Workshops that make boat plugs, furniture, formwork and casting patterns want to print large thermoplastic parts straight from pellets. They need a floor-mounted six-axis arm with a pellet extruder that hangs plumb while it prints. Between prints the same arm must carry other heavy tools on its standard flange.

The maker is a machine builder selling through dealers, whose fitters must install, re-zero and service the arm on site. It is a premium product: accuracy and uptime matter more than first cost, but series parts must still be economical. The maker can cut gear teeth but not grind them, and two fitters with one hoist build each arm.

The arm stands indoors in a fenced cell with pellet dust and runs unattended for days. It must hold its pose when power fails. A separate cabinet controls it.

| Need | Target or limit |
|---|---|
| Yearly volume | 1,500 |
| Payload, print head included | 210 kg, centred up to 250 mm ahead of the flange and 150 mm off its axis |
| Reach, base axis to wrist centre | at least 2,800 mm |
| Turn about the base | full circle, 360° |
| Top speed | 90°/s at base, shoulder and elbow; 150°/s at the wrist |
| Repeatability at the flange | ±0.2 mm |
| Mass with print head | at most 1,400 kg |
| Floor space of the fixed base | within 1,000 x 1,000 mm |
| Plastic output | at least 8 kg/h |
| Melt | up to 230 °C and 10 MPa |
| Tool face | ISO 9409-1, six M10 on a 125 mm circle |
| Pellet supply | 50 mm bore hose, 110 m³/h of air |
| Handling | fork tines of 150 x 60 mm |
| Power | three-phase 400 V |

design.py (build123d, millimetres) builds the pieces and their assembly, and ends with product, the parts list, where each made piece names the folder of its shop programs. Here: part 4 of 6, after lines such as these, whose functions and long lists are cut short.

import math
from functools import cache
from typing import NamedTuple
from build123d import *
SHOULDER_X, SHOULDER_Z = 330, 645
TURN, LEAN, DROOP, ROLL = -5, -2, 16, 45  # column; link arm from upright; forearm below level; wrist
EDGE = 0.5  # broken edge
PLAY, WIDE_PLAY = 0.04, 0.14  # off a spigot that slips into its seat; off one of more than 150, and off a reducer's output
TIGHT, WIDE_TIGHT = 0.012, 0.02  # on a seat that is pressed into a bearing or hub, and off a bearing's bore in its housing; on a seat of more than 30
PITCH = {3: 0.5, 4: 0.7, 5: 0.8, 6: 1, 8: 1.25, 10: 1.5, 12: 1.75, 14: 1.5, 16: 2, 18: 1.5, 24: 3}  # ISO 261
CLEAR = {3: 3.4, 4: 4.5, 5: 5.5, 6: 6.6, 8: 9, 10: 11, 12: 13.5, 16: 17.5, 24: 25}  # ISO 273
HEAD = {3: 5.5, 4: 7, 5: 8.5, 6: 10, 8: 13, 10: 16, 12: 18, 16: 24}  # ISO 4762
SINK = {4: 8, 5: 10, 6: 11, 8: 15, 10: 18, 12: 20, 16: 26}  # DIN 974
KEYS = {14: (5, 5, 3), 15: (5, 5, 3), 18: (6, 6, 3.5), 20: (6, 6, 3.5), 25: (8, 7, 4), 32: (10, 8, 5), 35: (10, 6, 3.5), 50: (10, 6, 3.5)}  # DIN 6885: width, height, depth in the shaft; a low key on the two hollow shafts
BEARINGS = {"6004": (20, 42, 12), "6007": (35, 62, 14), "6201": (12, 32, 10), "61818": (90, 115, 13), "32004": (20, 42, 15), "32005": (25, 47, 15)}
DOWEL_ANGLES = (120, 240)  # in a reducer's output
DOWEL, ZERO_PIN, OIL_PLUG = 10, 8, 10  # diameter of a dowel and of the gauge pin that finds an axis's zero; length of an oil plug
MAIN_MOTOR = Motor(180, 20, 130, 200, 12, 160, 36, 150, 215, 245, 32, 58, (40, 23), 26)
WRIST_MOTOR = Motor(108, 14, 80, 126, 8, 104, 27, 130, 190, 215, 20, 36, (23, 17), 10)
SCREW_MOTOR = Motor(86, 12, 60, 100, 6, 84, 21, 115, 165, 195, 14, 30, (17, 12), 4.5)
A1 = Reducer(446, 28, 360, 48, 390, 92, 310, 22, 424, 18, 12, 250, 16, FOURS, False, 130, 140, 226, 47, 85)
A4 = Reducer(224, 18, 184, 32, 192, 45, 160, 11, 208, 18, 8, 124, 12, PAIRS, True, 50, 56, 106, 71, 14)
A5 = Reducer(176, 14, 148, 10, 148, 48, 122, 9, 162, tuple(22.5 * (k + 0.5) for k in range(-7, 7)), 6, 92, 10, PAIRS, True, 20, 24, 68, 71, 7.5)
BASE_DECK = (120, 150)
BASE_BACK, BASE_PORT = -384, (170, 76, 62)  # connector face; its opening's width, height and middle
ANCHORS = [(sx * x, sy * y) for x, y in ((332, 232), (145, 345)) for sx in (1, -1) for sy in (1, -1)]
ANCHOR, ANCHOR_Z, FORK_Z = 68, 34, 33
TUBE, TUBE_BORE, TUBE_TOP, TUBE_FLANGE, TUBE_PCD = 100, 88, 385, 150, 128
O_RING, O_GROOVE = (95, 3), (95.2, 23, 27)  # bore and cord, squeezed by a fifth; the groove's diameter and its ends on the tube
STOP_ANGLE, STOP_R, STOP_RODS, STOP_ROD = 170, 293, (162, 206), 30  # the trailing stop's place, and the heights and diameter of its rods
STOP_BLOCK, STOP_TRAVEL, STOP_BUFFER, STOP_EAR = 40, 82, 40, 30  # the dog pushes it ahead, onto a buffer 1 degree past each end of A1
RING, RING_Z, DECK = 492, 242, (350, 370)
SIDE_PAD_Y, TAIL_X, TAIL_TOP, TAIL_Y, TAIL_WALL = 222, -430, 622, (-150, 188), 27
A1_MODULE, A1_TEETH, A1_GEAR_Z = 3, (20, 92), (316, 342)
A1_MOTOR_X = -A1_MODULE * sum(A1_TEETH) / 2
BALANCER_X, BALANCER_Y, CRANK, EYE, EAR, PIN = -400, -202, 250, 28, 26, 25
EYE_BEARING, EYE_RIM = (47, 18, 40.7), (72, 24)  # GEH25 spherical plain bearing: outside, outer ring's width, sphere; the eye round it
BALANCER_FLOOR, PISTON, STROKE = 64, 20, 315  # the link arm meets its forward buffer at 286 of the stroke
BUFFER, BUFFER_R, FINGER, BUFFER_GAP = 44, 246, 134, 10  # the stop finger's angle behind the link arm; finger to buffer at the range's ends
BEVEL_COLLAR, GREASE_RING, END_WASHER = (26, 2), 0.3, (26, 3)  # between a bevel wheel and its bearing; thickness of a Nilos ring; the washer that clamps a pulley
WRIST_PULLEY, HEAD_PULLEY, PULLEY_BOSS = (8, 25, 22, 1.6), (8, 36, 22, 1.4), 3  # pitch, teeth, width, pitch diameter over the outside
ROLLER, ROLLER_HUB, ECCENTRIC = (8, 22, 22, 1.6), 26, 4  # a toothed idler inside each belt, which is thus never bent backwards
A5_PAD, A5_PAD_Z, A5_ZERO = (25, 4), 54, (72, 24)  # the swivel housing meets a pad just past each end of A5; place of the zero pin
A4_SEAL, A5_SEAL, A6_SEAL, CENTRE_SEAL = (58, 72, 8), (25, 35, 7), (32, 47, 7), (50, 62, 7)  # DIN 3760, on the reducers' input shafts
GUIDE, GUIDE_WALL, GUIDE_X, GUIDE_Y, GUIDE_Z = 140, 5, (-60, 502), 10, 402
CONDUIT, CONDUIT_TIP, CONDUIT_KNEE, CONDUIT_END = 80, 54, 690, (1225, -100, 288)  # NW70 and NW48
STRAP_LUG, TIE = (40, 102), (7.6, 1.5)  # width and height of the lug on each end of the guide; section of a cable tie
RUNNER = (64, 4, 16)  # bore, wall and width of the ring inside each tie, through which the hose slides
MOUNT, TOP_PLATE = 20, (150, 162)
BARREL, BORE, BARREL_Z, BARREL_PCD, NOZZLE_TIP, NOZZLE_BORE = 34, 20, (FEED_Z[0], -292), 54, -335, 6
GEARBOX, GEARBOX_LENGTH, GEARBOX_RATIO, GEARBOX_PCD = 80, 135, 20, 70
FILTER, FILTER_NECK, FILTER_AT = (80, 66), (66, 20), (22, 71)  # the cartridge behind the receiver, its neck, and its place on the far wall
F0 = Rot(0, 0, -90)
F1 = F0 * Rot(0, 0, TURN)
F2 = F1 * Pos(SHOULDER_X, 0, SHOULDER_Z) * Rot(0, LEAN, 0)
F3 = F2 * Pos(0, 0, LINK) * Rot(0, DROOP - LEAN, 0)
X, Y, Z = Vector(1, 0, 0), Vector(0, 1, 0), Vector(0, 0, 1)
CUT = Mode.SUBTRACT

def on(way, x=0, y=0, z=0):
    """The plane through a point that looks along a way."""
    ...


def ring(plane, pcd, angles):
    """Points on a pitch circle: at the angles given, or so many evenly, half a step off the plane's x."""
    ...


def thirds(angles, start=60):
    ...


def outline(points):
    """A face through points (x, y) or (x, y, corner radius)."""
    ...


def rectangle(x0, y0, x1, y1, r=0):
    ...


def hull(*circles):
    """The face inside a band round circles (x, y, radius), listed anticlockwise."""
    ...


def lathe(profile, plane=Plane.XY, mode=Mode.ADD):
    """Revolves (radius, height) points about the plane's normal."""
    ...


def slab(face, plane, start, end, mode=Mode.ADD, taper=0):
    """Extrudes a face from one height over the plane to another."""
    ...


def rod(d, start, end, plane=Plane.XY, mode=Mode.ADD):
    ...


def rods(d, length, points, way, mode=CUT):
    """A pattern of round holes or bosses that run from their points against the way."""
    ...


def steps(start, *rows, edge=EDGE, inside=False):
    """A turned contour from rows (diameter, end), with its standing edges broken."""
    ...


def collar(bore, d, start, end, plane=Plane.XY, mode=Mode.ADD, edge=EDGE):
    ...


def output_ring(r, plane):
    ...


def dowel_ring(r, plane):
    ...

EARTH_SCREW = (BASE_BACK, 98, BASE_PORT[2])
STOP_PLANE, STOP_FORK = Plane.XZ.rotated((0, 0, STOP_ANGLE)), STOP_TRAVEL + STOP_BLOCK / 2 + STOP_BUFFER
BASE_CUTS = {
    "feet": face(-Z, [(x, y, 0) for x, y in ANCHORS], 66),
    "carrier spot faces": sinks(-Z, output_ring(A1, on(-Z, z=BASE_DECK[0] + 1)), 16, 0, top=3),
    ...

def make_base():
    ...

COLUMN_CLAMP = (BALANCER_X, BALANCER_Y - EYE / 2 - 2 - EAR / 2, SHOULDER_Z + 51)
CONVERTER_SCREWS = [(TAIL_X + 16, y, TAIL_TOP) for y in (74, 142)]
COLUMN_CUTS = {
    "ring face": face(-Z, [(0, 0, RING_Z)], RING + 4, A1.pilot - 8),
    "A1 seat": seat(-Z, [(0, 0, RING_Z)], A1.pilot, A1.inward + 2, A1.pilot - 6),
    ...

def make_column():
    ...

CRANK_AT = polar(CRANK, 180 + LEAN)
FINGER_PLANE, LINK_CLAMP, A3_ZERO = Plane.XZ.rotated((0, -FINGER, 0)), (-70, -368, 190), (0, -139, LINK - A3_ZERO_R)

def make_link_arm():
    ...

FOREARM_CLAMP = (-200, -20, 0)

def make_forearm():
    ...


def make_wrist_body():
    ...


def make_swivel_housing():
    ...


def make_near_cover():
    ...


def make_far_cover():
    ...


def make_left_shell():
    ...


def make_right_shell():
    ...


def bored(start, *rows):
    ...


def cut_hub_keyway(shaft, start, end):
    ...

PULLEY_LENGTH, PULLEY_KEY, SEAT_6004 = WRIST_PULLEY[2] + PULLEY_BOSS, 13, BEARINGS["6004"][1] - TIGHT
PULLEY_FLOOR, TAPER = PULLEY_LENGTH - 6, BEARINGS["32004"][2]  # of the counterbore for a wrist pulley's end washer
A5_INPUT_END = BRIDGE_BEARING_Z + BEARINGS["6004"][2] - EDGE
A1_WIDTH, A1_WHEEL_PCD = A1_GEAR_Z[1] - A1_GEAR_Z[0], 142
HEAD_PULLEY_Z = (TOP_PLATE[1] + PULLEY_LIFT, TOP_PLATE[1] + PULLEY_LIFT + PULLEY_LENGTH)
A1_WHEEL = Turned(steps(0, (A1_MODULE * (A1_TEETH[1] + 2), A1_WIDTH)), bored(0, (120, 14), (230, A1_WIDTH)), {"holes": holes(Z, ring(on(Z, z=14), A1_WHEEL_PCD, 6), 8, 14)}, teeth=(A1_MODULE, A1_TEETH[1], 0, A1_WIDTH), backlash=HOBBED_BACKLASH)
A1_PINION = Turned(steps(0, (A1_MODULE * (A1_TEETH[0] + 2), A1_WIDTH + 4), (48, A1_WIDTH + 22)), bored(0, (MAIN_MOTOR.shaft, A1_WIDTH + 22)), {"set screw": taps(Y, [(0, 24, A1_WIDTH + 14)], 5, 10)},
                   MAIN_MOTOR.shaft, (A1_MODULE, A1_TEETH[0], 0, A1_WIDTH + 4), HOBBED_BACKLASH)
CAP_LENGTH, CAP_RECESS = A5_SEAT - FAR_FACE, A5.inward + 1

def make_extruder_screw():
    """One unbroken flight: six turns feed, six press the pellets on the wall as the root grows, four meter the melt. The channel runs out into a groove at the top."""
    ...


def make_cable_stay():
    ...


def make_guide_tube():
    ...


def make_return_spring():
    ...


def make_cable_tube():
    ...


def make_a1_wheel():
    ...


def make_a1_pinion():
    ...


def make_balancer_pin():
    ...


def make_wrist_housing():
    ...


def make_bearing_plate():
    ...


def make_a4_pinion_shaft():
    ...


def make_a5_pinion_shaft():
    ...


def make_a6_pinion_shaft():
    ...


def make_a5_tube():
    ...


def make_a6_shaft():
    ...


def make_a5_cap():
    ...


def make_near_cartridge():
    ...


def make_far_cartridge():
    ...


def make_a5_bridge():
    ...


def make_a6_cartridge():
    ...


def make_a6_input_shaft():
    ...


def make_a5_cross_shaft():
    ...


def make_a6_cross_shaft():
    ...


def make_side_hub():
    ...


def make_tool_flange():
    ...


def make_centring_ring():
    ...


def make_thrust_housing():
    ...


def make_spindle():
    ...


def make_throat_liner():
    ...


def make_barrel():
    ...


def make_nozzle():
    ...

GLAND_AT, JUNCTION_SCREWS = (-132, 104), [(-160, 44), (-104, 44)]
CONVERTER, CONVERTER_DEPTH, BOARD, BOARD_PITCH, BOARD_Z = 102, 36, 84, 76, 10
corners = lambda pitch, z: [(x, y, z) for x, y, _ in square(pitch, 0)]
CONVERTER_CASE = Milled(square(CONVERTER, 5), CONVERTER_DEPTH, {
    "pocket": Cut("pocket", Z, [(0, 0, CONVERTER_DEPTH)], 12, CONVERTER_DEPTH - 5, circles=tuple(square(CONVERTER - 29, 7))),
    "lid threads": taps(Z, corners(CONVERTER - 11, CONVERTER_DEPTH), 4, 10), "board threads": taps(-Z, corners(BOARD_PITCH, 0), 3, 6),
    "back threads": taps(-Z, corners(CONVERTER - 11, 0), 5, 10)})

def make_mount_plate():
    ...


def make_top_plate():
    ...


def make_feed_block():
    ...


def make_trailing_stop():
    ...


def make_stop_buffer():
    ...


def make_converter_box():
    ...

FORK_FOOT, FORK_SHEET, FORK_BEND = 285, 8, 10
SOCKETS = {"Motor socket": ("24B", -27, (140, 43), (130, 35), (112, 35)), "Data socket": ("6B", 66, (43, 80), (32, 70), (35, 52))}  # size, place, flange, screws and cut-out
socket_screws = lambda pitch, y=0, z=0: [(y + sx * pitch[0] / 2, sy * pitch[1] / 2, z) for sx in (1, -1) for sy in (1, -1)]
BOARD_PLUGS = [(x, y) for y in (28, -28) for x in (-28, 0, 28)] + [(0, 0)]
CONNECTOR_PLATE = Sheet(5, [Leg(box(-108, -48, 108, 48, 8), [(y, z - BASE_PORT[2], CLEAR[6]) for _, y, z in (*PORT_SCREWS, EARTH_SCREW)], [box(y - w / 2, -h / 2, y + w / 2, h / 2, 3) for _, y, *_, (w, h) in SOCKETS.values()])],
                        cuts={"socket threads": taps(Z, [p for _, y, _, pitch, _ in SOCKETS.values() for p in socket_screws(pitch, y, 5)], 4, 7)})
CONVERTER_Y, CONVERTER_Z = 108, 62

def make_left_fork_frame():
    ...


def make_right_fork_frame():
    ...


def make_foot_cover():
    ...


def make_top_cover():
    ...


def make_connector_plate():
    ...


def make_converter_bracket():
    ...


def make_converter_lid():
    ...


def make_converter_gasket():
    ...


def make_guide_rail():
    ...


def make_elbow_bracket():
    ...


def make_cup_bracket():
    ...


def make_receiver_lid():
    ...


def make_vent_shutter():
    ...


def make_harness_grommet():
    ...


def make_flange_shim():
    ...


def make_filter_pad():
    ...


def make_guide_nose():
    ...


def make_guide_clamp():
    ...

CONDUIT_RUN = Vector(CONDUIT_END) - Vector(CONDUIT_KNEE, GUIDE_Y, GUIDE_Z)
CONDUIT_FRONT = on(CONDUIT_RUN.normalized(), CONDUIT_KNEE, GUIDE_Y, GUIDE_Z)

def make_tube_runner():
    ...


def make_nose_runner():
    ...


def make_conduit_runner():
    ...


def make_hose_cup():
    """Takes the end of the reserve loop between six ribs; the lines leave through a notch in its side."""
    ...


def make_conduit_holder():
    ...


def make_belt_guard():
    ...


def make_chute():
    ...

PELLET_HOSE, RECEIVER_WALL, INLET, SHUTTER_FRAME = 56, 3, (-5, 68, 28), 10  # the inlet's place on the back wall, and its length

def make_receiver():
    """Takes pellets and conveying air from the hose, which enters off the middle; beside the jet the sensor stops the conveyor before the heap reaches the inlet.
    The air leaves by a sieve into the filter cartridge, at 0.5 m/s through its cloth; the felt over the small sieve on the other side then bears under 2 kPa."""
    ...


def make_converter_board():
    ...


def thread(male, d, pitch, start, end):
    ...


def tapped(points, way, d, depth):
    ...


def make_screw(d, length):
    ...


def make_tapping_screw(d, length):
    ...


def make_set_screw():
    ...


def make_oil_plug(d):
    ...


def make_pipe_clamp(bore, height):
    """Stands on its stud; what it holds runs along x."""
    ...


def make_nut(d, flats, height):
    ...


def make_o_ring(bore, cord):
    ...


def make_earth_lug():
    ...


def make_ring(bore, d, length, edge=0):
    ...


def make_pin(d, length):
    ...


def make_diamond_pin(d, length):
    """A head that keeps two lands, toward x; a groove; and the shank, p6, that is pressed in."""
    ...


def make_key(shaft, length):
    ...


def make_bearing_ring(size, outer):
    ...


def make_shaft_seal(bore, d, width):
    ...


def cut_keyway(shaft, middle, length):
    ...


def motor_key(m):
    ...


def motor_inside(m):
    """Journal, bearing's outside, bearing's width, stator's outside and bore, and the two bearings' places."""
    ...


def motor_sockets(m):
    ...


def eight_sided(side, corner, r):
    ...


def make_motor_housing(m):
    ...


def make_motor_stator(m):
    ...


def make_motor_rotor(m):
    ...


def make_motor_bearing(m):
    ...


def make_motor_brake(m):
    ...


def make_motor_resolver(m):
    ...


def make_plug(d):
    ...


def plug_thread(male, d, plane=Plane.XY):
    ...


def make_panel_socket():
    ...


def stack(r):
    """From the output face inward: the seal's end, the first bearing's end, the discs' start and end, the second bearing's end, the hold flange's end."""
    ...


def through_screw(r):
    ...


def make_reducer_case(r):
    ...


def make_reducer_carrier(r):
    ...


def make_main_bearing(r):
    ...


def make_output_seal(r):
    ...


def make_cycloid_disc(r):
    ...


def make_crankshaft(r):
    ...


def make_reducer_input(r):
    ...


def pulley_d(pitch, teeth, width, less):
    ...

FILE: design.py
def cut_grooves(size):
    (pitch, teeth, width, _), r = size, pulley_d(*size) / 2
    groove = Solid.extrude(Pos(0, 0, PULLEY_BOSS) * outline([(r + 1, -0.34 * pitch), (r + 1, 0.34 * pitch), (r - 0.27 * pitch, 0.2 * pitch), (r - 0.27 * pitch, -0.2 * pitch)]), Z * width)
    add([groove.rotate(Axis.Z, 360 * k / teeth) for k in range(teeth)], mode=CUT)


def make_pulley(size, flanged):
    """In the wrist it is counterbored for an end washer; on the head it takes a set screw."""
    r, boss, top = pulley_d(*size) / 2, PULLEY_BOSS, PULLEY_LENGTH
    bore = [(20, PULLEY_FLOOR), (END_WASHER[0] + 4, top)] if size == WRIST_PULLEY else [(20, top)]
    with BuildPart() as p:
        lathe([(13.5, 0), (13.5, boss), (r, boss), (r, top), *bored(0, *bore)[::-1]])
        cut_grooves(size)
        for z in (boss - 1, top) * flanged:
            collar(2 * r - 10, 2 * r + 8, z, z + 1, edge=0)
        cut_hub_keyway(20, 0, top)
        if size == HEAD_PULLEY:
            rod(5, 0, r + 1, on(Y, z=(boss + top) / 2), CUT)
    return p.part


def make_belt(size, span, roller):
    band = lambda more: hull((0, 0, pulley_d(*size) / 2 + more), (span, 0, pulley_d(*size) / 2 + more), (*roller, pulley_d(*ROLLER) / 2 + more))
    with BuildPart() as p:
        slab(band(2), Plane.XY, PULLEY_BOSS + 0.5, PULLEY_LENGTH - 0.5)
        slab(band(0.02), Plane.XY, 0, PULLEY_LENGTH, CUT)  # teeth left off
    return p.part


def make_roller_rim():
    with BuildPart() as p:
        collar(ROLLER_HUB, pulley_d(*ROLLER), PULLEY_BOSS, PULLEY_LENGTH, edge=0)
        cut_grooves(ROLLER)
    return p.part


def make_roller_hub():
    top = PULLEY_LENGTH + 1
    with BuildPart() as p:
        lathe([(0, 0), *steps(0, (ROLLER_HUB + 2, PULLEY_BOSS - 0.1), (ROLLER_HUB - PLAY, PULLEY_LENGTH + 0.1), (ROLLER_HUB + 2, top + 1), edge=0), (0, top + 1)])
        rod(8.4, 0, top, on(Z, ECCENTRIC), CUT)
        rod(14, top - 9, top + 1, on(Z, ECCENTRIC), CUT)
        rod(4, top - 5, top + 1, on(Z, -8), CUT)  # for the pin spanner that turns it
    return p.part


# ---------------------------------------------------------------- counterbalance: the column's pin at the origin, along x; the rod toward +z
CRANK_PIN = (F1.inverse() * F2 * Pos(CRANK_AT[0], BALANCER_Y, CRANK_AT[1])).position
BALANCER_PIVOT = Vector(BALANCER_X, BALANCER_Y, SHOULDER_Z)
BALANCER_LENGTH, ACCUMULATORS = (CRANK_PIN - BALANCER_PIVOT).length, ((0, 92), (-84, 38), (-84, -54))  # three hold enough gas to keep the peak at 273 bar


def make_eye_ring(outer):
    d, width, sphere = EYE_BEARING
    bore, half, r = (d + WIDE_TIGHT, width / 2, sphere / 2 + 0.02) if outer else (PIN, EYE / 2, sphere / 2)
    edge = math.sqrt(r * r - half * half)
    with BuildPart() as p:
        with BuildSketch(Plane.XZ):
            with BuildLine():
                ThreePointArc((edge, -half), (r, 0), (edge, half))
                Polyline((edge, half), (bore / 2, half), (bore / 2, -half), (edge, -half))
            make_face()
        revolve(axis=Axis.Z)
    return p.part


def make_balancer_cylinder():
    end = BALANCER_FLOOR + 1 + PISTON + STROKE
    with BuildPart() as p:
        slab(hull((0, 0, EYE_RIM[0] / 2), (0, 50, 30)), on(X), -EYE_RIM[1] / 2, EYE_RIM[1] / 2)
        lathe([(0, BALANCER_FLOOR - 12), (22, BALANCER_FLOOR - 12), (43, BALANCER_FLOOR + 4, 6), (43, end + 22, 3), (0, end + 22)])
        slab(hull((0, 0, 46), *[(*at, 26) for at in ACCUMULATORS]), Plane.XY, 340, 380)
        rods(20, 16, [(*at, 340) for at in ACCUMULATORS], -Z)
        rods(12, 10, [(*ACCUMULATORS[1], 380)], Z)
        rod(EYE_BEARING[0], -EYE, EYE, on(X), CUT)
        lathe([(0, BALANCER_FLOOR), (24, BALANCER_FLOOR), (31.5, BALANCER_FLOOR + 6), (31.5, end), (18.03, end), (18.03, end + 23), (0, end + 23)], mode=CUT)
    return p.part


def make_balancer_rod():
    start = BALANCER_FLOOR + 3
    with BuildPart() as p:
        lathe([(0, start), (24, start), (31.45, start + 6), (31.45, start + PISTON), (18, start + PISTON), (18, BALANCER_LENGTH - 57), (12, BALANCER_LENGTH - 51), (12, BALANCER_LENGTH - 28), (0, BALANCER_LENGTH - 28)])
        slab(hull((0, BALANCER_LENGTH - 34, 13), (0, BALANCER_LENGTH, EYE_RIM[0] / 2)), on(X), -EYE_RIM[1] / 2, EYE_RIM[1] / 2)
        rod(EYE_BEARING[0], -EYE, EYE, on(X, z=BALANCER_LENGTH), CUT)
    return p.part


def make_accumulator():
    with BuildPart() as p:
        lathe([(0, 100), (10, 100), (10, 116), (42, 116, 30), (42, 322, 24), (16, 322), (16, 340), (10, 340), (10, 354), (0, 354)])
    return p.part


def make_gauge():
    with BuildPart() as p:
        lathe([(0, 372), (6, 372), (6, 380), (8, 380), (8, 390), (24, 390), (24, 410, 3), (0, 410)])
    return p.part


def make_buffer():
    with BuildPart() as p:
        lathe([(8.5, 0), (BUFFER / 2, 0), (BUFFER / 2, 32, 6), (13, 32), (13, 12), (8.5, 12)])
    return p.part


def make_stop_pad():
    with BuildPart() as p:
        lathe([(0, -8), (3, -8), (3, 0), (A5_PAD[0] / 2, 0), (A5_PAD[0] / 2, A5_PAD[1], 1), (0, A5_PAD[1])])
    return p.part


def make_anchor():
    with BuildPart() as p:
        lathe([(0, 0), (12, 0), (12, ANCHOR - 2), (10.5, ANCHOR), (0, ANCHOR)])  # the length that is bonded into the floor is left off
    return p.part


def make_socket(flange, pitch, cut_out):
    plan = lambda size, more, r: rectangle(-size[0] / 2 - more, -size[1] / 2 - more, size[0] / 2 + more, size[1] / 2 + more, r)
    with BuildPart() as p:
        slab(plan(flange, 0, 3), Plane.XY, 0, 4)
        slab(plan(cut_out, 2, 4), Plane.XY, 4, 28)
        slab(plan(cut_out, -0.5, 3), Plane.XY, -20, 0)
        slab(plan(cut_out, -2, 2), Plane.XY, 14, 28, CUT)
        rods(CLEAR[4], 4, socket_screws(pitch, z=4), Z)
    return p.part


# ---------------------------------------------------------------- conduit
CONDUIT_BACK, CONDUIT_STEP = -135, 330


def make_conduit():
    ribs = lambda d, start, end: [(d / 2 - 4 * (k % 4 > 1), z) for k, z in enumerate(range(start, end, 4))]
    with BuildPart() as p:
        rod(CONDUIT, CONDUIT_BACK, CONDUIT_KNEE - 4, on(X, 0, GUIDE_Y, GUIDE_Z))
        lathe([(0, -16), (30, -16), (CONDUIT / 2 - 3, 0), *ribs(CONDUIT, 4, CONDUIT_STEP), *ribs(CONDUIT_TIP, CONDUIT_STEP + 8, round(CONDUIT_RUN.length) - 4), (CONDUIT_TIP / 2 - 2, CONDUIT_RUN.length), (0, CONDUIT_RUN.length)], CONDUIT_FRONT)
    return p.part


def make_hose_tie(d, hose):
    """Round a tube of diameter d on the z axis and the hose's runner beside it, with its head and tail on the runner."""
    (width, thick), r = TIE, RUNNER[0] / 2 + RUNNER[1]
    loop = lambda more: hull((0, 0, d / 2 + more), (hose, 0, r + more))
    head = hose + r
    with BuildPart() as p:
        slab(loop(thick), Plane.XY, -width / 2, width / 2)
        slab(rectangle(head + 1.6, -6, head + 9, 6, 1), Plane.XY, -width / 2 - 2, width / 2 + 2)
        slab(rectangle(head, -thick / 2, head + 50, thick / 2), Plane.XY, -width / 2, width / 2)
        slab(loop(0), Plane.XY, -width, width, CUT)
    return p.part


def protector_screw(bore, d):
    return (bore + d) / 4 - 1


def make_protector(bore, d, length):
    with BuildPart() as p:
        lathe([(bore / 2, -length / 2), (d / 2 - 7, -length / 2), (d / 2, -length / 5, length / 2), (d / 2, length / 5, length / 2), (d / 2 - 7, length / 2), (bore / 2, length / 2)])
        slab(rectangle(0, -1, d, 1), Plane.XY, -length, length, CUT)
        screw = on(Y, protector_screw(bore, d))
        for size, start, end in ((4, -14, 0), (CLEAR[4], 0, 8), (SINK[4], 8, d)):
            rod(size, start, end, screw, CUT)
    return p.part


# ---------------------------------------------------------------- units of the print head
def make_gearbox_case():
    """Output face at z = 0, the motor's face toward +z."""
    m, end = SCREW_MOTOR, GEARBOX_LENGTH
    with BuildPart() as p:
        lathe([(0, -3), *steps(-3, (50 - PLAY, 0), (GEARBOX, end - 42)), (0, end - 42)])
        slab(eight_sided(m.flange, 7, 2), Plane.XY, end - 42, end)
        lathe([(0, -4), (12.55, -4), (12.55, 40), (31, 40), (31, 92), (14.05, 92), (14.05, end - 4), (m.pilot / 2, end - 4), (m.pilot / 2, end + 1), (0, end + 1)], mode=CUT)
        rods(6, 14, ring(Plane.XY, GEARBOX_PCD, 4), -Z)
        rods(m.screw, 16, ring(on(Z, z=end), m.pcd, 4), Z)
    return p.part


def make_gearbox_output():
    low, high = (TOP_PLATE[0] - z for z in HEAD_PULLEY_Z[::-1])
    with BuildPart() as p:
        lathe([(0, low), *steps(low, (20 - PLAY, high), (25, 40.1), (60, 80)), (0, 80)])
        cut_keyway(20, high - PULLEY_KEY, 22)
    return p.part


def make_gearbox_input():
    with BuildPart() as p:
        lathe([(0, 80.2), *steps(80.2, (40, 91.9), (28, GEARBOX_LENGTH - 5)), (0, GEARBOX_LENGTH - 5)])
        rod(SCREW_MOTOR.shaft, GEARBOX_LENGTH - SCREW_MOTOR.shaft_length - 1, GEARBOX_LENGTH, mode=CUT)
        cut_hub_keyway(SCREW_MOTOR.shaft, GEARBOX_LENGTH - SCREW_MOTOR.shaft_length - 1, GEARBOX_LENGTH)
    return p.part


HEATER, HEATERS_Z, HEATER_SCREW = 56, (-100, -162, -224, -288), -26


def make_band_heater():
    with BuildPart() as p:
        lathe([(0, 0), *steps(0, (BARREL + 8, 4), (BARREL + 10, 12), (BARREL + 8, HEATER - 12), (BARREL + 10, HEATER - 4), (BARREL + 8, HEATER), edge=0), (0, HEATER)])
        slab(rectangle(-7, -34, 7, -16, 2), Plane.XY, 16, 40)
        slab(rectangle(-31, -7, -16, 7, 2), Plane.XY, 3, HEATER - 3)
        rod(BARREL, 0, HEATER, mode=CUT)
        slab(rectangle(-32, -1, 0, 1), Plane.XY, 0, HEATER, CUT)
        for size, start in ((4, -8), (CLEAR[4], 0)):
            rod(size, start, start + 8, on(Y, HEATER_SCREW, 0, HEATER / 2), CUT)
    return p.part


JUNCTION = (-172, 30, -92, 146, 72)


def make_junction_box():
    with BuildPart() as p:
        slab(rectangle(*JUNCTION[:4], 6), Plane.XY, 0, JUNCTION[4])
        fillet(p.edges().group_by(Axis.Z)[-1], 3)
        slab(rectangle(JUNCTION[0] + 3, JUNCTION[1] + 3, JUNCTION[2] - 3, JUNCTION[3] - 3, 3), Plane.XY, 10, JUNCTION[4] - 3, CUT)
        rods(40, 10, [(*GLAND_AT, 10)], Z)
        rods(5, 10, [(*at, 10) for at in JUNCTION_SCREWS], Z)
    return p.part


def make_conduit_gland():
    with BuildPart() as p:
        lathe([(15, -MOUNT - 9), (20, -MOUNT - 9), (20, 0), (31, 0), (31, 34, 4), (CONDUIT_TIP / 2, 34), (CONDUIT_TIP / 2, 8), (15, 8)])
    return p.part


SENSOR = 70  # its face hangs under the inlet


def make_level_sensor():
    with BuildPart() as p:
        lathe([(0, -SENSOR), (9, -SENSOR), (9, 0), (12, 0), (12, 4), (8.5, 4), (8.5, 26), (4, 34), (0, 34)])
    return p.part


def make_hose_cuff():
    with BuildPart() as p:
        lathe(steps(0, (PELLET_HOSE + 1, 4), (PELLET_HOSE + 3, 16), (PELLET_HOSE + 1, 24), (PELLET_HOSE + 6, 48)) + bored(0, (PELLET_HOSE - 6, 26), (PELLET_HOSE, 48))[::-1])
        rod(10, -12, 12, on(X, 0, -PELLET_HOSE / 2 - 4, 10))  # the clip's worm
    return p.part


def make_filter_cartridge():
    (d, length), (neck, grip) = FILTER, FILTER_NECK
    with BuildPart() as p:
        lathe([*steps(0, (neck + 8, 4), (neck + 10, 16), (neck + 8, grip), (d, grip + 8), (d - 4, length - 8), (d, length)), (0, length), (0, length - 6), (neck / 2 - 6, length - 6), (neck / 2 - 6, grip), (neck / 2, grip), (neck / 2, 0)])
        rod(10, -12, 12, on(X, 0, neck / 2 + 7, 10))  # the clip's worm
    return p.part


def make_air_fitting():
    with BuildPart() as p:
        lathe([(2, -7), (4, -7), (4, 0), (7, 0), (7, 18), (4, 18), (4, 6), (2, 6)])
    return p.part


# ================================================================ the product
ORANGE, BLACK, GREY = "#f2621f paint", "#1d1f23 paint", "#a9bcc4 paint"
NYLON, STEEL, DARK, ZINC, ALU = "#24262a plastic", "steel", "blackened steel", "zinc steel", "aluminium"
WASHER = 1.6
IRON, GEAR_STEEL, PLATE_ALU = "ductile iron", "alloy steel 42CrMo4", "aluminium 6061-T6"

MADE = {  # name: function, material, finish
    "Base": (make_base, IRON, BLACK),
    "Column": (make_column, IRON, ORANGE),
    "Link arm": (make_link_arm, IRON, ORANGE),
    "Forearm": (make_forearm, IRON, ORANGE),
    "Wrist body": (make_wrist_body, IRON, ORANGE),
    "Swivel housing": (make_swivel_housing, IRON, ORANGE),
    "Near cover": (make_near_cover, "aluminium A356", ORANGE),
    "Far cover": (make_far_cover, "aluminium A356", ORANGE),
    "Left shell": (make_left_shell, "PC-ABS", "#34373c plastic"),
    "Right shell": (make_right_shell, "PC-ABS", "#34373c plastic"),
    "Cable tube": (make_cable_tube, "acetal (POM)", NYLON),
    "A1 wheel": (make_a1_wheel, GEAR_STEEL, STEEL),
    "A1 pinion": (make_a1_pinion, GEAR_STEEL, STEEL),
    "Balancer pin": (make_balancer_pin, GEAR_STEEL, STEEL),
    "Wrist housing": (make_wrist_housing, "aluminium A356", ORANGE),
    "Bearing plate": (make_bearing_plate, PLATE_ALU, ALU),
    "A4 pinion shaft": (make_a4_pinion_shaft, GEAR_STEEL, STEEL),
    "A5 pinion shaft": (make_a5_pinion_shaft, GEAR_STEEL, STEEL),
    "A6 pinion shaft": (make_a6_pinion_shaft, GEAR_STEEL, STEEL),
    "A5 tube": (make_a5_tube, GEAR_STEEL, STEEL),
    "A6 shaft": (make_a6_shaft, GEAR_STEEL, STEEL),
    "A5 cap": (make_a5_cap, PLATE_ALU, ALU),
    "A5 bridge": (make_a5_bridge, PLATE_ALU, ALU),
    "A6 cartridge": (make_a6_cartridge, "steel C45", STEEL),
    "A6 input shaft": (make_a6_input_shaft, GEAR_STEEL, STEEL),
    "Near cartridge": (make_near_cartridge, "steel C45", STEEL),
    "Far cartridge": (make_far_cartridge, PLATE_ALU, ALU),
    "A5 cross shaft": (make_a5_cross_shaft, GEAR_STEEL, STEEL),
    "A6 cross shaft": (make_a6_cross_shaft, GEAR_STEEL, STEEL),
    "Side hub": (make_side_hub, "steel C45", STEEL),
    "Tool flange": (make_tool_flange, GEAR_STEEL, DARK),
    "Centring ring": (make_centring_ring, "steel C45", STEEL),
    "Thrust housing": (make_thrust_housing, "steel C45", "nickel"),
    "Spindle": (make_spindle, GEAR_STEEL, STEEL),
    "Throat liner": (make_throat_liner, GEAR_STEEL, STEEL),
    "Barrel": (make_barrel, GEAR_STEEL, DARK),
    "Nozzle": (make_nozzle, GEAR_STEEL, DARK),
    "Extruder screw": (make_extruder_screw, GEAR_STEEL, STEEL),
    "Cable stay": (make_cable_stay, "steel C45", ZINC),
    "Guide tube": (make_guide_tube, "HDPE", "#1f2329 plastic"),
    "Return spring": (make_return_spring, "spring steel", STEEL),
    "Mount plate": (make_mount_plate, PLATE_ALU, "black anodised aluminium"),
    "Top plate": (make_top_plate, PLATE_ALU, ALU),
    "Feed block": (make_feed_block, PLATE_ALU, ALU),
    "Trailing stop": (make_trailing_stop, "steel C45", DARK),
    "Stop buffer": (make_stop_buffer, "TPU", "white plastic"),
    "Converter box": (make_converter_box, PLATE_ALU, "black anodised aluminium"),
    "Left fork frame": (make_left_fork_frame, "mild steel S235", ZINC),
    "Right fork frame": (make_right_fork_frame, "mild steel S235", ZINC),
    "Foot cover": (make_foot_cover, "aluminium 5052-H32", BLACK),
    "Top cover": (make_top_cover, "aluminium 5052-H32", BLACK),
    "Connector plate": (make_connector_plate, "mild steel S235", ZINC),
    "Converter bracket": (make_converter_bracket, "mild steel S235", ZINC),
    "Converter lid": (make_converter_lid, "aluminium 5052-H32", "black anodised aluminium"),
    "Converter gasket": (make_converter_gasket, "rubber NBR", "black rubber"),
    "Guide rail": (make_guide_rail, "mild steel S235", ZINC),
    "Elbow bracket": (make_elbow_bracket, "mild steel S235", GREY),
    "Cup bracket": (make_cup_bracket, "mild steel S235", ORANGE),
    "Receiver lid": (make_receiver_lid, "aluminium 5052-H32", ALU),
    "Vent shutter": (make_vent_shutter, "aluminium 5052-H32", GREY),
    "Harness grommet": (make_harness_grommet, "rubber NBR", "black rubber"),
    "Flange shim": (make_flange_shim, "stainless steel 304", STEEL),
    "Filter pad": (make_filter_pad, "felt", "#d9d8c4 felt"),
    "Guide nose": (make_guide_nose, "PA6-GF30", NYLON),
    "Guide clamp": (make_guide_clamp, "PA6-GF30", NYLON),
    "Tube runner": (make_tube_runner, "PA6", NYLON),
    "Nose runner": (make_nose_runner, "PA6", NYLON),
    "Conduit runner": (make_conduit_runner, "PA6", NYLON),
    "Hose cup": (make_hose_cup, "PA6-GF30", NYLON),
    "Conduit holder": (make_conduit_holder, "PA6-GF30", NYLON),
    "Belt guard": (make_belt_guard, "ABS", NYLON),
    "Chute": (make_chute, "PA6-GF30", NYLON),
    "Receiver": (make_receiver, "ABS", NYLON),
    "Converter board": (make_converter_board, "FR4", "green plastic"),
}

class Robot:
    """Pieces, copies, bodies, joins, joints and the order of assembly, gathered from the base out."""

    def __init__(self):
        self.pieces, self.makers, self.places, self.bodies = {}, {}, {}, {"base": []}
        self.joins, self.joints, self.couples, self.drives, self.followers, self.keys, self.plugs = [], [], [], [], [], {}, {}
        for name, (maker, material, finish) in MADE.items():
            self.pieces[name], self.makers[name] = {"folder": name.lower().replace(" ", "_"), "material": material, "finish": finish}, maker

    def buy(self, name, bought, maker, *sizes, **more):
        self.pieces[name], self.makers[name] = {"bought": bought, **more}, lambda: maker(*sizes)
        return name

    def copy(self, piece, body, place):
        self.places.setdefault(piece, []).append(place.location if isinstance(place, Plane) else place)
        name = f"{piece}-{len(self.places[piece])}"
        self.bodies.setdefault(body, []).append(name)
        return name

    def copies(self, piece):
        shape = self.makers[piece]()
        return [place * shape for place in self.places[piece]]

    def screws(self, body, frame, points, way, d, length, lift=0, travel=0):
        """The step that puts screws in, their heads so far over the points."""
        name = (self.buy(f"Screw M{d}x{length}", f"ISO4762 M{d}x{length}", make_screw, d, length) if d in HEAD else
                self.buy(f"Tapping screw {d}x{length}", f"TAPPING {d}x{length}", make_tapping_screw, d, length))
        return put([self.copy(name, body, frame * at(way, *(Vector(p) + way * lift))) for p in points], frame, way, travel or length + 2)

    def screws_into(self, body, frame, cut, length, grip):
        return self.screws(body, frame, cut.at, cut.way, cut.d, length, grip)

    def set_screw(self, body, hub, shaft, z):
        """Through the +y side of a hub onto its shaft."""
        return put(self.copy(self.buy("Set screw M5x6", "ISO4026 M5x6", make_set_screw), body, hub * at(Y, 0, (shaft - PLAY) / 2 + 6, z)), hub, Y, 30)

    def pin(self, body, place, holder, relieved):
        """A dowel, or a diamond pin whose lands bear only across the line to the other seat."""
        piece = (self.buy("Diamond pin", "hardened diamond locating pin 10 x 20", make_diamond_pin, DOWEL, 20, material="steel C45", finish=DARK) if relieved else
                 self.buy("Dowel 10x20", "ISO2338 10x20", make_pin, DOWEL, 20))
        pin = self.copy(piece, body, place)
        self.joins.append([pin, holder, "press"])
        return pin

    def dowels(self, body, place, r, carrier):
        """Pins in a reducer's output. Where a pilot centres the link, one diamond pin clocks it; on A5 and A6 a dowel and a diamond pin place it, and take the torque that the screws' friction leaves."""
        *rounds, last = dowel_ring(r, on(Z, z=-r.outward - 10))
        across = Rot(0, 0, 0 if rounds else DOWEL_ANGLES[0] - 90)
        return put([*[self.pin(body, place * Pos(p), carrier, False) for p in rounds], self.pin(body, place * Pos(last) * across, carrier, True)], place, -Z, 15)

    def earth(self, body, place, length):
        """A protective conductor's lug, under a screw that holds nothing else."""
        return [put(self.copy(self.buy("Earth lug", "ring terminal M6, 10 mm2", make_earth_lug, material="copper", finish="tin"), body, place), place, Z, 12), self.screws(body, place, [(0, 0, 1.5)], Z, 6, length)]

    def oil_plugs(self, body, frame, cuts, axis=""):
        """The steps that close a piece's oil ports."""
        plug = lambda d: self.buy(f"Oil plug M{d}", f"taper plug DIN 906 M{d} x 1.5", make_oil_plug, d, material="steel C45", finish=ZINC, threads=[thread(True, d, PITCH[d], (0, 0, 0), (0, 0, -OIL_PLUG))])
        return [put(self.copy(plug(c.d), body, frame * at(c.way, *(Vector(c.at[0]) - c.way * EDGE))), frame, c.way, OIL_PLUG + 3) for name, c in cuts.items() if "oil" in name and c.kind == "tap" and name.startswith(axis)]

    def seal(self, name, size, body, place, housing):
        """A lip seal, pressed into its seat, with its lip toward +z."""
        bore, d, width = size
        seal = self.copy(self.buy(name, f"radial shaft seal DIN 3760 {bore} x {d} x {width}", make_shaft_seal, bore, d + 0.2, width, material="rubber FKM", finish="black rubber"), body, place)
        self.press(seal, housing)
        return seal

    def pipe_clamp(self, name, bore, height, body, place):
        self.buy(name, f"rubber-lined pipe clamp {bore} mm on an M8 stud", make_pipe_clamp, bore, height, grams=bore + height, material="mild steel S235", finish=ZINC, threads=[thread(True, 8, PITCH[8], (0, 0, 0), (0, 0, -10))])
        return put(self.copy(name, body, place), place, Z, 12)

    def plug(self, kind, d, body, place):
        return self.copy(self.buy(f"{kind} plug M{d}", f"keyed circular {kind.lower()} plug M{d}", make_plug, d, grams=d * d // 8, material="zinc", finish="nickel", threads=[plug_thread(False, d)]), body, place)

    def pulley(self, name, size, flanged, body, place):
        """A keyed pulley that slides on. On the head a set screw holds it."""
        reach, middle, screwed = pulley_d(*size) / 2 - 0.3 * size[0], PULLEY_BOSS + size[2] / 2, size == HEAD_PULLEY
        piece = self.buy(f"{name}{' with flanges' * flanged}", f"toothed pulley 8M, {size[1]} teeth, bore 20{', two flanges' * flanged}", make_pulley, size, flanged,
                         material="steel C45", finish=DARK, threads=tapped([(0, reach, middle)] * screwed, Y, 5, reach - 10))
        pulley = self.copy(piece, body, place)
        return pulley, [put(pulley, place, Z, 50), *([self.set_screw(body, place, 20, middle)] if screwed else [])]

    def roller(self, name, body, place, drive, pulley, belt, screw=30):
        """A toothed idler inside the belt. Its eccentric hub is turned until each strand pulls a little over half the peak, and clamped by its screw."""
        more = {"material": "bearing steel 100Cr6", "finish": STEEL}
        bought = f"toothed idler 8M, {ROLLER[1]} teeth, on an eccentric hub with sealed bearings"
        hub = self.copy(self.buy("Roller hub", bought, make_roller_hub, **more), body, place)
        rim = self.copy(self.buy("Roller rim", bought, make_roller_rim, **more), name, place)
        self.shaft(name, body, place, drive, None, [rim, pulley], belt=belt)
        return [put([hub, rim], place, Z, 40), self.screws(body, place, [(ECCENTRIC, 0, PULLEY_LENGTH - 8)], Z, 8, screw)]

    def ring(self, name, bought, sizes, body, place, way=Z, travel=40):
        """The step that slides a plain steel ring (bore, diameter, length) onto its shaft."""
        self.buy(name, f"{bought} {round(sizes[0])} x {sizes[1]:g} x {sizes[2]:.3g}", make_ring, *sizes, material="steel C45", finish=STEEL)
        return put(self.copy(name, body, place), place, way, travel)

    def end_screw(self, body, place):
        """Washer and screw on a shaft's end, which draw everything on it together."""
        self.buy("End washer", "shaft end washer M6, {} x {}".format(*END_WASHER), make_ring, CLEAR[6], *END_WASHER, material="steel C45", finish=DARK)
        return [put(self.copy("End washer", body, place), place, Z, 20), self.screws(body, place, [(0, 0, END_WASHER[1])], Z, 6, 16)]

    def washers(self, body, frame, points, way, d, lift=0):
        """Under the heads that bear on a plastic."""
        name = self.buy(f"Washer M{d}", f"{'large washer ISO 7093' if d < 8 else 'ISO7089'} M{d}", make_ring, d + 0.4, {6: 18, 8: 16}[d], WASHER, **({"material": "mild steel S235", "finish": ZINC} if d < 8 else {}))
        return put([self.copy(name, body, frame * at(way, *(Vector(p) + way * lift))) for p in points], frame, way, 10)

    def key(self, body, frame, shaft, middle, length):
        width, height, _ = KEYS[shaft]
        first = self.keys.setdefault((width, height, length), shaft)
        name = self.buy(f"Key {width}x{height}x{length}", f"parallel key DIN 6885 A {width} x {height} x {length}", make_key, first, length, material="steel C45", finish=STEEL)
        return put([self.copy(name, body, frame * Pos((shaft - first) / 2, 0, middle))], frame, X, height + 4)

    def bearing(self, size, outer_body, inner_body, place, shaft, housing):
        """Both rings, pressed into the housing and, if one is given, onto the shaft."""
        bought = f"{'taper roller' if size.startswith('32') else 'sealed ball'} bearing {size}, " + " x ".join(map(str, BEARINGS[size]))
        more = {"material": "bearing steel 100Cr6", "finish": STEEL}
        rings = [self.copy(self.buy(f"Bearing {size} {ring_name}", bought, make_bearing_ring, size, ring_name == "outer", **more), body, place) for ring_name, body in (("outer", outer_body), ("inner", inner_body))]
        self.joins += [[ring_copy, seat_copy, "press"] for ring_copy, seat_copy in zip(rings, (housing, shaft)) if seat_copy]
        return rings

    def press(self, a, b):
        self.joins.append([a, b, "press"])

    def hinge(self, name, fixed, moving, frame, **more):
        self.joints.append({"name": name, "type": "hinge", "on": fixed, "moves": moving, "at": list(frame.position), "axis": list(frame.z_axis.direction), **more})

    def shaft(self, name, fixed, frame, drive, ratio, between, **more):
        """A shaft that is a body of its own and follows another joint."""
        self.hinge(name, fixed, name, frame)
        self.couples.append({"follows": name, "drive": drive, "between": between, **({"ratio": ratio} if ratio else {}), **more})

    def motor(self, m, fixed, rotor_body, place, spin=0):
        """A servomotor with its key: housing, rotor, and the steps that make them ready."""
        name, rating = {MAIN_MOTOR: ("Main motor", "5.5 kW 32 N m"), WRIST_MOTOR: ("Wrist motor", "2.5 kW 11 N m"), SCREW_MOTOR: ("Screw motor", "1.3 kW 3.2 N m")}[m]
        bought = f"AC servomotor {rating} 400 V with 24 V brake, resolver and temperature sensor"
        part = lambda what, maker, share, finish, **more: self.buy(f"{name} {what}", bought, maker, m, finish=finish, material="steel C45", **weight(m.kg * share), **more)
        sockets = [plug_thread(True, *socket) for socket in motor_sockets(m)]
        housing = self.copy(part("housing", make_motor_housing, 0.26, BLACK, threads=sockets), fixed, place)
        rotor = self.copy(part("rotor", make_motor_rotor, 0.23, STEEL), rotor_body, place * Rot(0, 0, spin))
        inside = [self.copy(part(*row), fixed, place) for row in (("stator", make_motor_stator, 0.35, "copper"), ("brake", make_motor_brake, 0.12, DARK), ("resolver", make_motor_resolver, 0.01, "brass"))]
        inside += [self.copy(part("bearing", make_motor_bearing, 0, STEEL), fixed, place * Pos(0, 0, z)) for z in motor_inside(m)[5]]
        return housing, rotor, [put([housing, rotor, *inside]), self.key(rotor_body, place * Rot(0, 0, spin), m.shaft, *motor_key(m))]

    def fit_motor(self, name, m, fixed, place, ready, travel=0):
        self.plugs[name] = [(fixed, place * s.location * Pos(0, 0, 46)) for _, s in motor_sockets(m)]
        return [*group(name, ready, place, Z, travel or m.shaft_length + 10), self.screws(fixed, place, ring(Plane.XY, m.pcd, 4), Z, m.screw, {12: 35, 8: 25, 6: 25}[m.screw], m.plate),
                through([self.plug(kind, d, fixed, place * s.location) for kind, (d, s) in zip(("Power", "Signal"), motor_sockets(m))], place, X * -16, Z * 200)]

    def reducer(self, name, r, case_body, case_place, carrier_body, carrier_place, input_body):
        """All parts of a reducer: case, carrier and input come first."""
        bought = f"cycloidal reducer {r.ratio}:1, {r.flange} mm, with main bearings" + ", hollow" * (r in (A1, A4))
        part = lambda what, maker, share, finish=STEEL, **more: self.buy(f"{name} {what}", bought, maker, r, finish=finish, **{"material": "bearing steel 100Cr6", **weight(r.kg * share), **more})
        seal, first, start, end, second, _ = stack(r)
        holes_out = {} if r.through else {"threads": tapped(output_ring(r, on(Z, z=-r.outward)), -Z, r.out_screw, 1.75 * r.out_screw + 2)}
        holes_in = {A1: {"threads": tapped(ring(on(Z, z=A1_GEAR_Z[0] - RING_Z), A1_WHEEL_PCD, 6), Z, 8, 16)}, A5: {"threads": tapped([(0, 0, CAP_LENGTH + A5_INPUT_END)], Z, 6, 15)}}.get(r, {})
        return [self.copy(part("reducer case", make_reducer_case, 0.3, ORANGE), case_body, case_place),
                self.copy(part("reducer carrier", make_reducer_carrier, 0.37, **holes_out), carrier_body, carrier_place),
                self.copy(part("reducer input", make_reducer_input, 0, **holes_in), input_body, case_place),
                self.copy(part("output seal", make_output_seal, 0.004, "black rubber", material="rubber FKM"), case_body, case_place * Pos(0, 0, 6.5 - r.outward)),
                *[self.copy(part("main bearing", make_main_bearing, 0.035), case_body, case_place * Pos(0, 0, z)) for z in (seal, second - first + seal)],
                *[self.copy(part("cycloid disc", make_cycloid_disc, 0.063), carrier_body, carrier_place * Pos(x, 0, z + 0.1)) for x, z in ((1, start), (-1, (start + end) / 2 + 0.5))],
                *[self.copy(part("crankshaft", make_crankshaft, 0), carrier_body, carrier_place * Pos(p)) for p in ring(Plane.XY, r.crank_circle, thirds([0], 0))],
                *[self.copy(part("centre seal", lambda _: make_shaft_seal(*CENTRE_SEAL), 0.001, "black rubber", material="rubber FKM"), carrier_body, carrier_place * Pos(0, 0, 16 - r.outward)) for _ in range(r is A4)]]

    def carrier_screws(self, body, place, r):
        return self.screws(body, place, output_ring(r, Plane.XY), Z, r.out_screw, through_screw(r), through_screw(r) - 14 - r.outward)

    def drive(self, joint, motor, rated, peak, speed, **more):
        self.drives.append({"joint": joint, "by": list(motor[:2]), "rated": rated, "peak": peak, "speed": speed, "brake": True, **more})


def weight(kg):
    """A part without a weight of its own is solid steel."""
    return {"grams": round(kg * 1000)} if kg else {}


def at(way, x=0, y=0, z=0):
    return on(way, x, y, z).location


def point(frame, *p):
    return list((frame * Pos(*p)).position)


def direction(frame, way):
    return list((frame * Pos(Vector(way))).position - frame.position)


def put(names, frame=None, way=None, travel=0):
    return {"put": [names] if isinstance(names, str) else names, **({"from": direction(frame, way), "travel": travel} if frame else {})}


def looped(belt):
    """A belt is longer than its pulleys ask: it is laid slack between the flanges of one and slid onto the other, before its roller goes in."""
    return {"put": [belt], "in_place": "threaded"}


def through(names, frame, *moves):
    return {"put": names, "path": [direction(frame, move) for move in moves]}


def group(name, steps, frame=None, way=None, travel=0):
    return [{"group": name, "steps": steps}, put("@" + name, frame, way, travel)]


def base_and_column(b):
    order = [put(b.copy("Base", "base", F0))]
    a1_case, a1_out = F1 * Pos(0, 0, RING_Z), F0 * Pos(0, 0, RING_Z)
    order.append(put(b.pin("base", F0 * Rot(0, 0, DOWEL_ANGLES[0] - 90) * at(-Z, 0, A1.out_pcd / 2, BASE_DECK[1] + 10), "Base-1", True), F0, Z, 15))
    a1 = b.reducer("A1", A1, "column", a1_case, "base", a1_out, "A1 input")
    wheel_place, motor_place = F1 * Pos(0, 0, A1_GEAR_Z[0]), F1 * Pos(A1_MOTOR_X, 0, DECK[1])
    wheel, column = b.copy("A1 wheel", "A1 input", wheel_place), b.copy("Column", "column", F1)
    order += group("column", [put(column), *group("A1 reducer", [put(a1), put(wheel, F1, Z, 30), b.screws("A1 input", wheel_place, A1_WHEEL.cuts["holes"].at, Z, 8, 25)], F1, -Z, 120),
                              b.screws_into("column", F1, COLUMN_CUTS["A1 threads"], 50, A1.plate)], F0, Z, 120)
    tube = b.copy("Cable tube", "base", F0 * Pos(0, 0, BASE_DECK[0] - 9))
    seal = b.copy(b.buy("Tube seal", "radial shaft seal DIN 3760 100 x 120 x 12", make_shaft_seal, TUBE - 0.2, TUBE + 20.3, 12, material="rubber FKM", finish="black rubber"), "column", F1 * at(-Z, z=DECK[1]))  # its lip looks down at the oil
    b.press(seal, column)
    o_ring = b.copy(b.buy("O-ring", "ORING {}x{}".format(*O_RING), make_o_ring, *O_RING), "base", F0 * Pos(0, 0, BASE_DECK[0] - 9 + sum(O_GROOVE[1:]) / 2))
    order += [b.screws("base", F0, BASE_CUTS["carrier spot faces"].at, -Z, 16, 55), *group("cable tube", [put(tube), put(o_ring, F0, Z, 260)], F0, -Z, 400), put(seal, F1, Z, 30),
              b.washers("base", F0, BASE_CUTS["tube threads"].at, -Z, 6, 10), b.screws_into("base", F0, BASE_CUTS["tube threads"], 20, 10 + WASHER),
              *b.oil_plugs("base", F0, BASE_CUTS), *b.oil_plugs("column", F1, COLUMN_CUTS, "A1")]

    track = F0 * STOP_PLANE.location * Pos(STOP_R, 0, 0)
    b.buy("Stop rod", f"hardened steel shaft {STOP_ROD} m6, cut to length", make_pin, STOP_ROD + WIDE_TIGHT, 2 * (STOP_FORK + STOP_EAR), material="hardened shaft steel", finish=STEEL)
    stop = b.copy("Trailing stop", "trailing stop", track * Pos(0, 0, -STOP_BLOCK / 2))
    buffers = [b.copy("Stop buffer", "base", track * Pos(0, 0, start)) for start in (-STOP_FORK, STOP_FORK - STOP_BUFFER)]
    order += [put(stop, track, X, 70), put(buffers, track, X, 70)]
    for z in STOP_RODS:
        shaft = b.copy("Stop rod", "base", track * Pos(0, z, -STOP_FORK - STOP_EAR))
        b.joins += [[piece, shaft, "press"] for piece in ("Base-1", *buffers)]
        order.append(put(shaft, track, Z, 350))
    b.joints.append({"name": "trailing stop", "type": "slide", "on": "base", "moves": "trailing stop", "at": point(track, 0, STOP_RODS[1], 0), "axis": direction(track, Z), "range": [-STOP_TRAVEL, STOP_TRAVEL]})
    b.followers.append({"joint": "trailing stop", "between": [stop, column], "pushed": True})

    plate = F0 * at(-X, BASE_BACK, 0, BASE_PORT[2])
    sockets = [b.copy(b.buy(name, f"heavy-duty bulkhead socket, size {size}, keyed", make_socket, *sizes, grams=3 * max(sizes[0]), material="aluminium A380", finish="grey paint"), "base", plate * Pos(y, 0, CONNECTOR_PLATE.thick))
               for name, (size, y, *sizes) in SOCKETS.items()]
    order += [put(b.copy("Connector plate", "base", plate), plate, Z, 20), b.screws_into("base", F0, BASE_CUTS["connector threads"], 14, CONNECTOR_PLATE.thick), *b.earth("base", BASE_EARTH, 16),
              put(sockets, plate, Z, 30), b.screws_into("base", plate, CONNECTOR_PLATE.cuts["socket threads"], 8, 4)]
    frames = [b.copy(name, "base", F0 * Rot(0, 0, turn) * Pos(FORK_FOOT, 0, FORK_Z) * Rot(0, 0, 90)) for name in ("Left fork frame", "Right fork frame") for turn in (0, 180)]
    order += [put(frames, F0, Z, 20), b.screws_into("base", F0, BASE_CUTS["fork threads"], 25, FORK_SHEET)]
    b.buy("Anchor", "bonded anchor stud M24", make_anchor, material="steel C45", finish=ZINC, threads=[thread(True, 24, 3, (0, 0, ANCHOR), (0, 0, 0))])
    b.buy("Anchor nut", "ISO4032 M24", make_nut, 24, 36, 21.5)
    b.buy("Anchor washer", "ISO7089 M24", make_ring, 25, 44, 4)
    order += [through([b.copy(name, "base", F0 * Pos(x, y, z)) for x, y in ANCHORS if y * side > 0], F0, Z * (100 - z), Y * 300 * side)
              for name, z in (("Anchor", 0), ("Anchor washer", ANCHOR_Z), ("Anchor nut", ANCHOR_Z + 4)) for side in (1, -1)]

    spin = 180 / A1_TEETH[0]
    motor = b.motor(MAIN_MOTOR, "column", "A1 rotor", motor_place, spin)
    pinion_place = F1 * Pos(A1_MOTOR_X, 0, A1_GEAR_Z[0] - 2) * Rot(0, 0, spin)
    pinion = b.copy("A1 pinion", "A1 rotor", pinion_place)
    order += b.fit_motor("A1 motor", MAIN_MOTOR, "column", motor_place, motor[2] + [put(pinion, F1, -Z, 60), b.set_screw("A1 rotor", pinion_place, MAIN_MOTOR.shaft, A1_PINION.cuts["set screw"].at[0][2])])
    b.hinge("A1", "base", "column", F0, range=[-185 - TURN, 185 - TURN])
    b.shaft("A1 input", "column", F1, "A1", -A1.ratio, [a1[2], a1[1]], unit=True)
    b.shaft("A1 rotor", "column", motor_place, "A1 input", -A1_TEETH[1] / A1_TEETH[0], [pinion, wheel])
    b.drive("A1", motor, 5500, 12000, 105)

    bracket = F1 * Pos(CONVERTER_SCREWS[0][0] + 14, 0, TAIL_TOP) * Rot(0, 0, 90)
    board_screws = b.screws("column", CONVERTER_PLACE, corners(BOARD_PITCH, BOARD_Z + 1.6), Z, 3, 10)
    b.buy("Board spacer", "spacer sleeve 3.2 x 6 x 5", make_ring, 3.2, 6, 5, material="brass C360", finish="brass")
    lid = [CONVERTER_PLACE * Pos(*p, CONVERTER_DEPTH + 4) for p in BOARD_PLUGS]
    socket = lambda kind: b.buy(f"{kind} socket M12", f"keyed {kind.lower()} panel socket M12, with 100 mm of leads and a JST PH plug", make_panel_socket, grams=20, material="zinc", finish="nickel",
                                threads=[plug_thread(True, 12), thread(True, 16, 1.5, (0, 0, 0), (0, 0, -9))])
    b.buy("Socket nut", "lock nut M16 x 1.5", make_nut, 16, 19, 3, material="brass C360", finish="nickel", threads=[thread(False, 16, 1.5, (0, 0, 0), (0, 0, 3))])
    kinds = ["Signal"] * 6 + ["Bus"]
    order += [put(b.copy("Converter bracket", "column", bracket), F1, Z, 20), b.screws_into("column", F1, COLUMN_CUTS["bracket threads"], 16, 4),
              *group("converter", [put(b.copy("Converter box", "column", CONVERTER_PLACE)), put([b.copy("Board spacer", "column", CONVERTER_PLACE * Pos(p)) for p in corners(BOARD_PITCH, BOARD_Z - 5)], CONVERTER_PLACE, Z, 40),
                                   put(b.copy("Converter board", "column", CONVERTER_PLACE * Pos(0, 0, BOARD_Z)), CONVERTER_PLACE, Z, 40), board_screws,
                                   put(b.copy("Converter gasket", "column", CONVERTER_PLACE * Pos(0, 0, CONVERTER_DEPTH)), CONVERTER_PLACE, Z, 10),
                                   *group("converter lid", [put(b.copy("Converter lid", "column", CONVERTER_PLACE * Pos(0, 0, CONVERTER_DEPTH + 2))),
                                                            put([b.copy(socket(kind), "column", place) for kind, place in zip(kinds, lid)], CONVERTER_PLACE, Z, 12),
                                                            put([b.copy("Socket nut", "column", place * Pos(0, 0, -5)) for place in lid], CONVERTER_PLACE, -Z, 12)], CONVERTER_PLACE, Z, 15),
                                   b.screws_into("column", CONVERTER_PLACE, CONVERTER_CASE.cuts["lid threads"], 12, 4)], F1, Z, 130),
              b.screws_into("column", CONVERTER_PLACE, CONVERTER_CASE.cuts["back threads"], 12, 4), put([b.plug(kind, 12, "column", place) for kind, place in zip(kinds, lid)], CONVERTER_PLACE, Z, 18)]
    return order


BASE_EARTH = F0 * at(-X, *EARTH_SCREW) * Pos(0, 0, CONNECTOR_PLATE.thick)
CONVERTER_PLACE = F1 * at(X, CONVERTER_SCREWS[0][0] - 24, CONVERTER_Y, TAIL_TOP + 8 + CONVERTER_Z)
BALANCER_PLACE = F1 * Plane(BALANCER_PIVOT, Y, CRANK_PIN - BALANCER_PIVOT).location
HARNESS_CLAMPS = {"column": F1 * Pos(COLUMN_CLAMP) * Rot(0, 0, -90), "link arm": F2 * at(-Y, *LINK_CLAMP) * Rot(0, 0, 90), "forearm": F3 * at(-Z, *FOREARM_CLAMP) * Rot(0, 0, -90)}
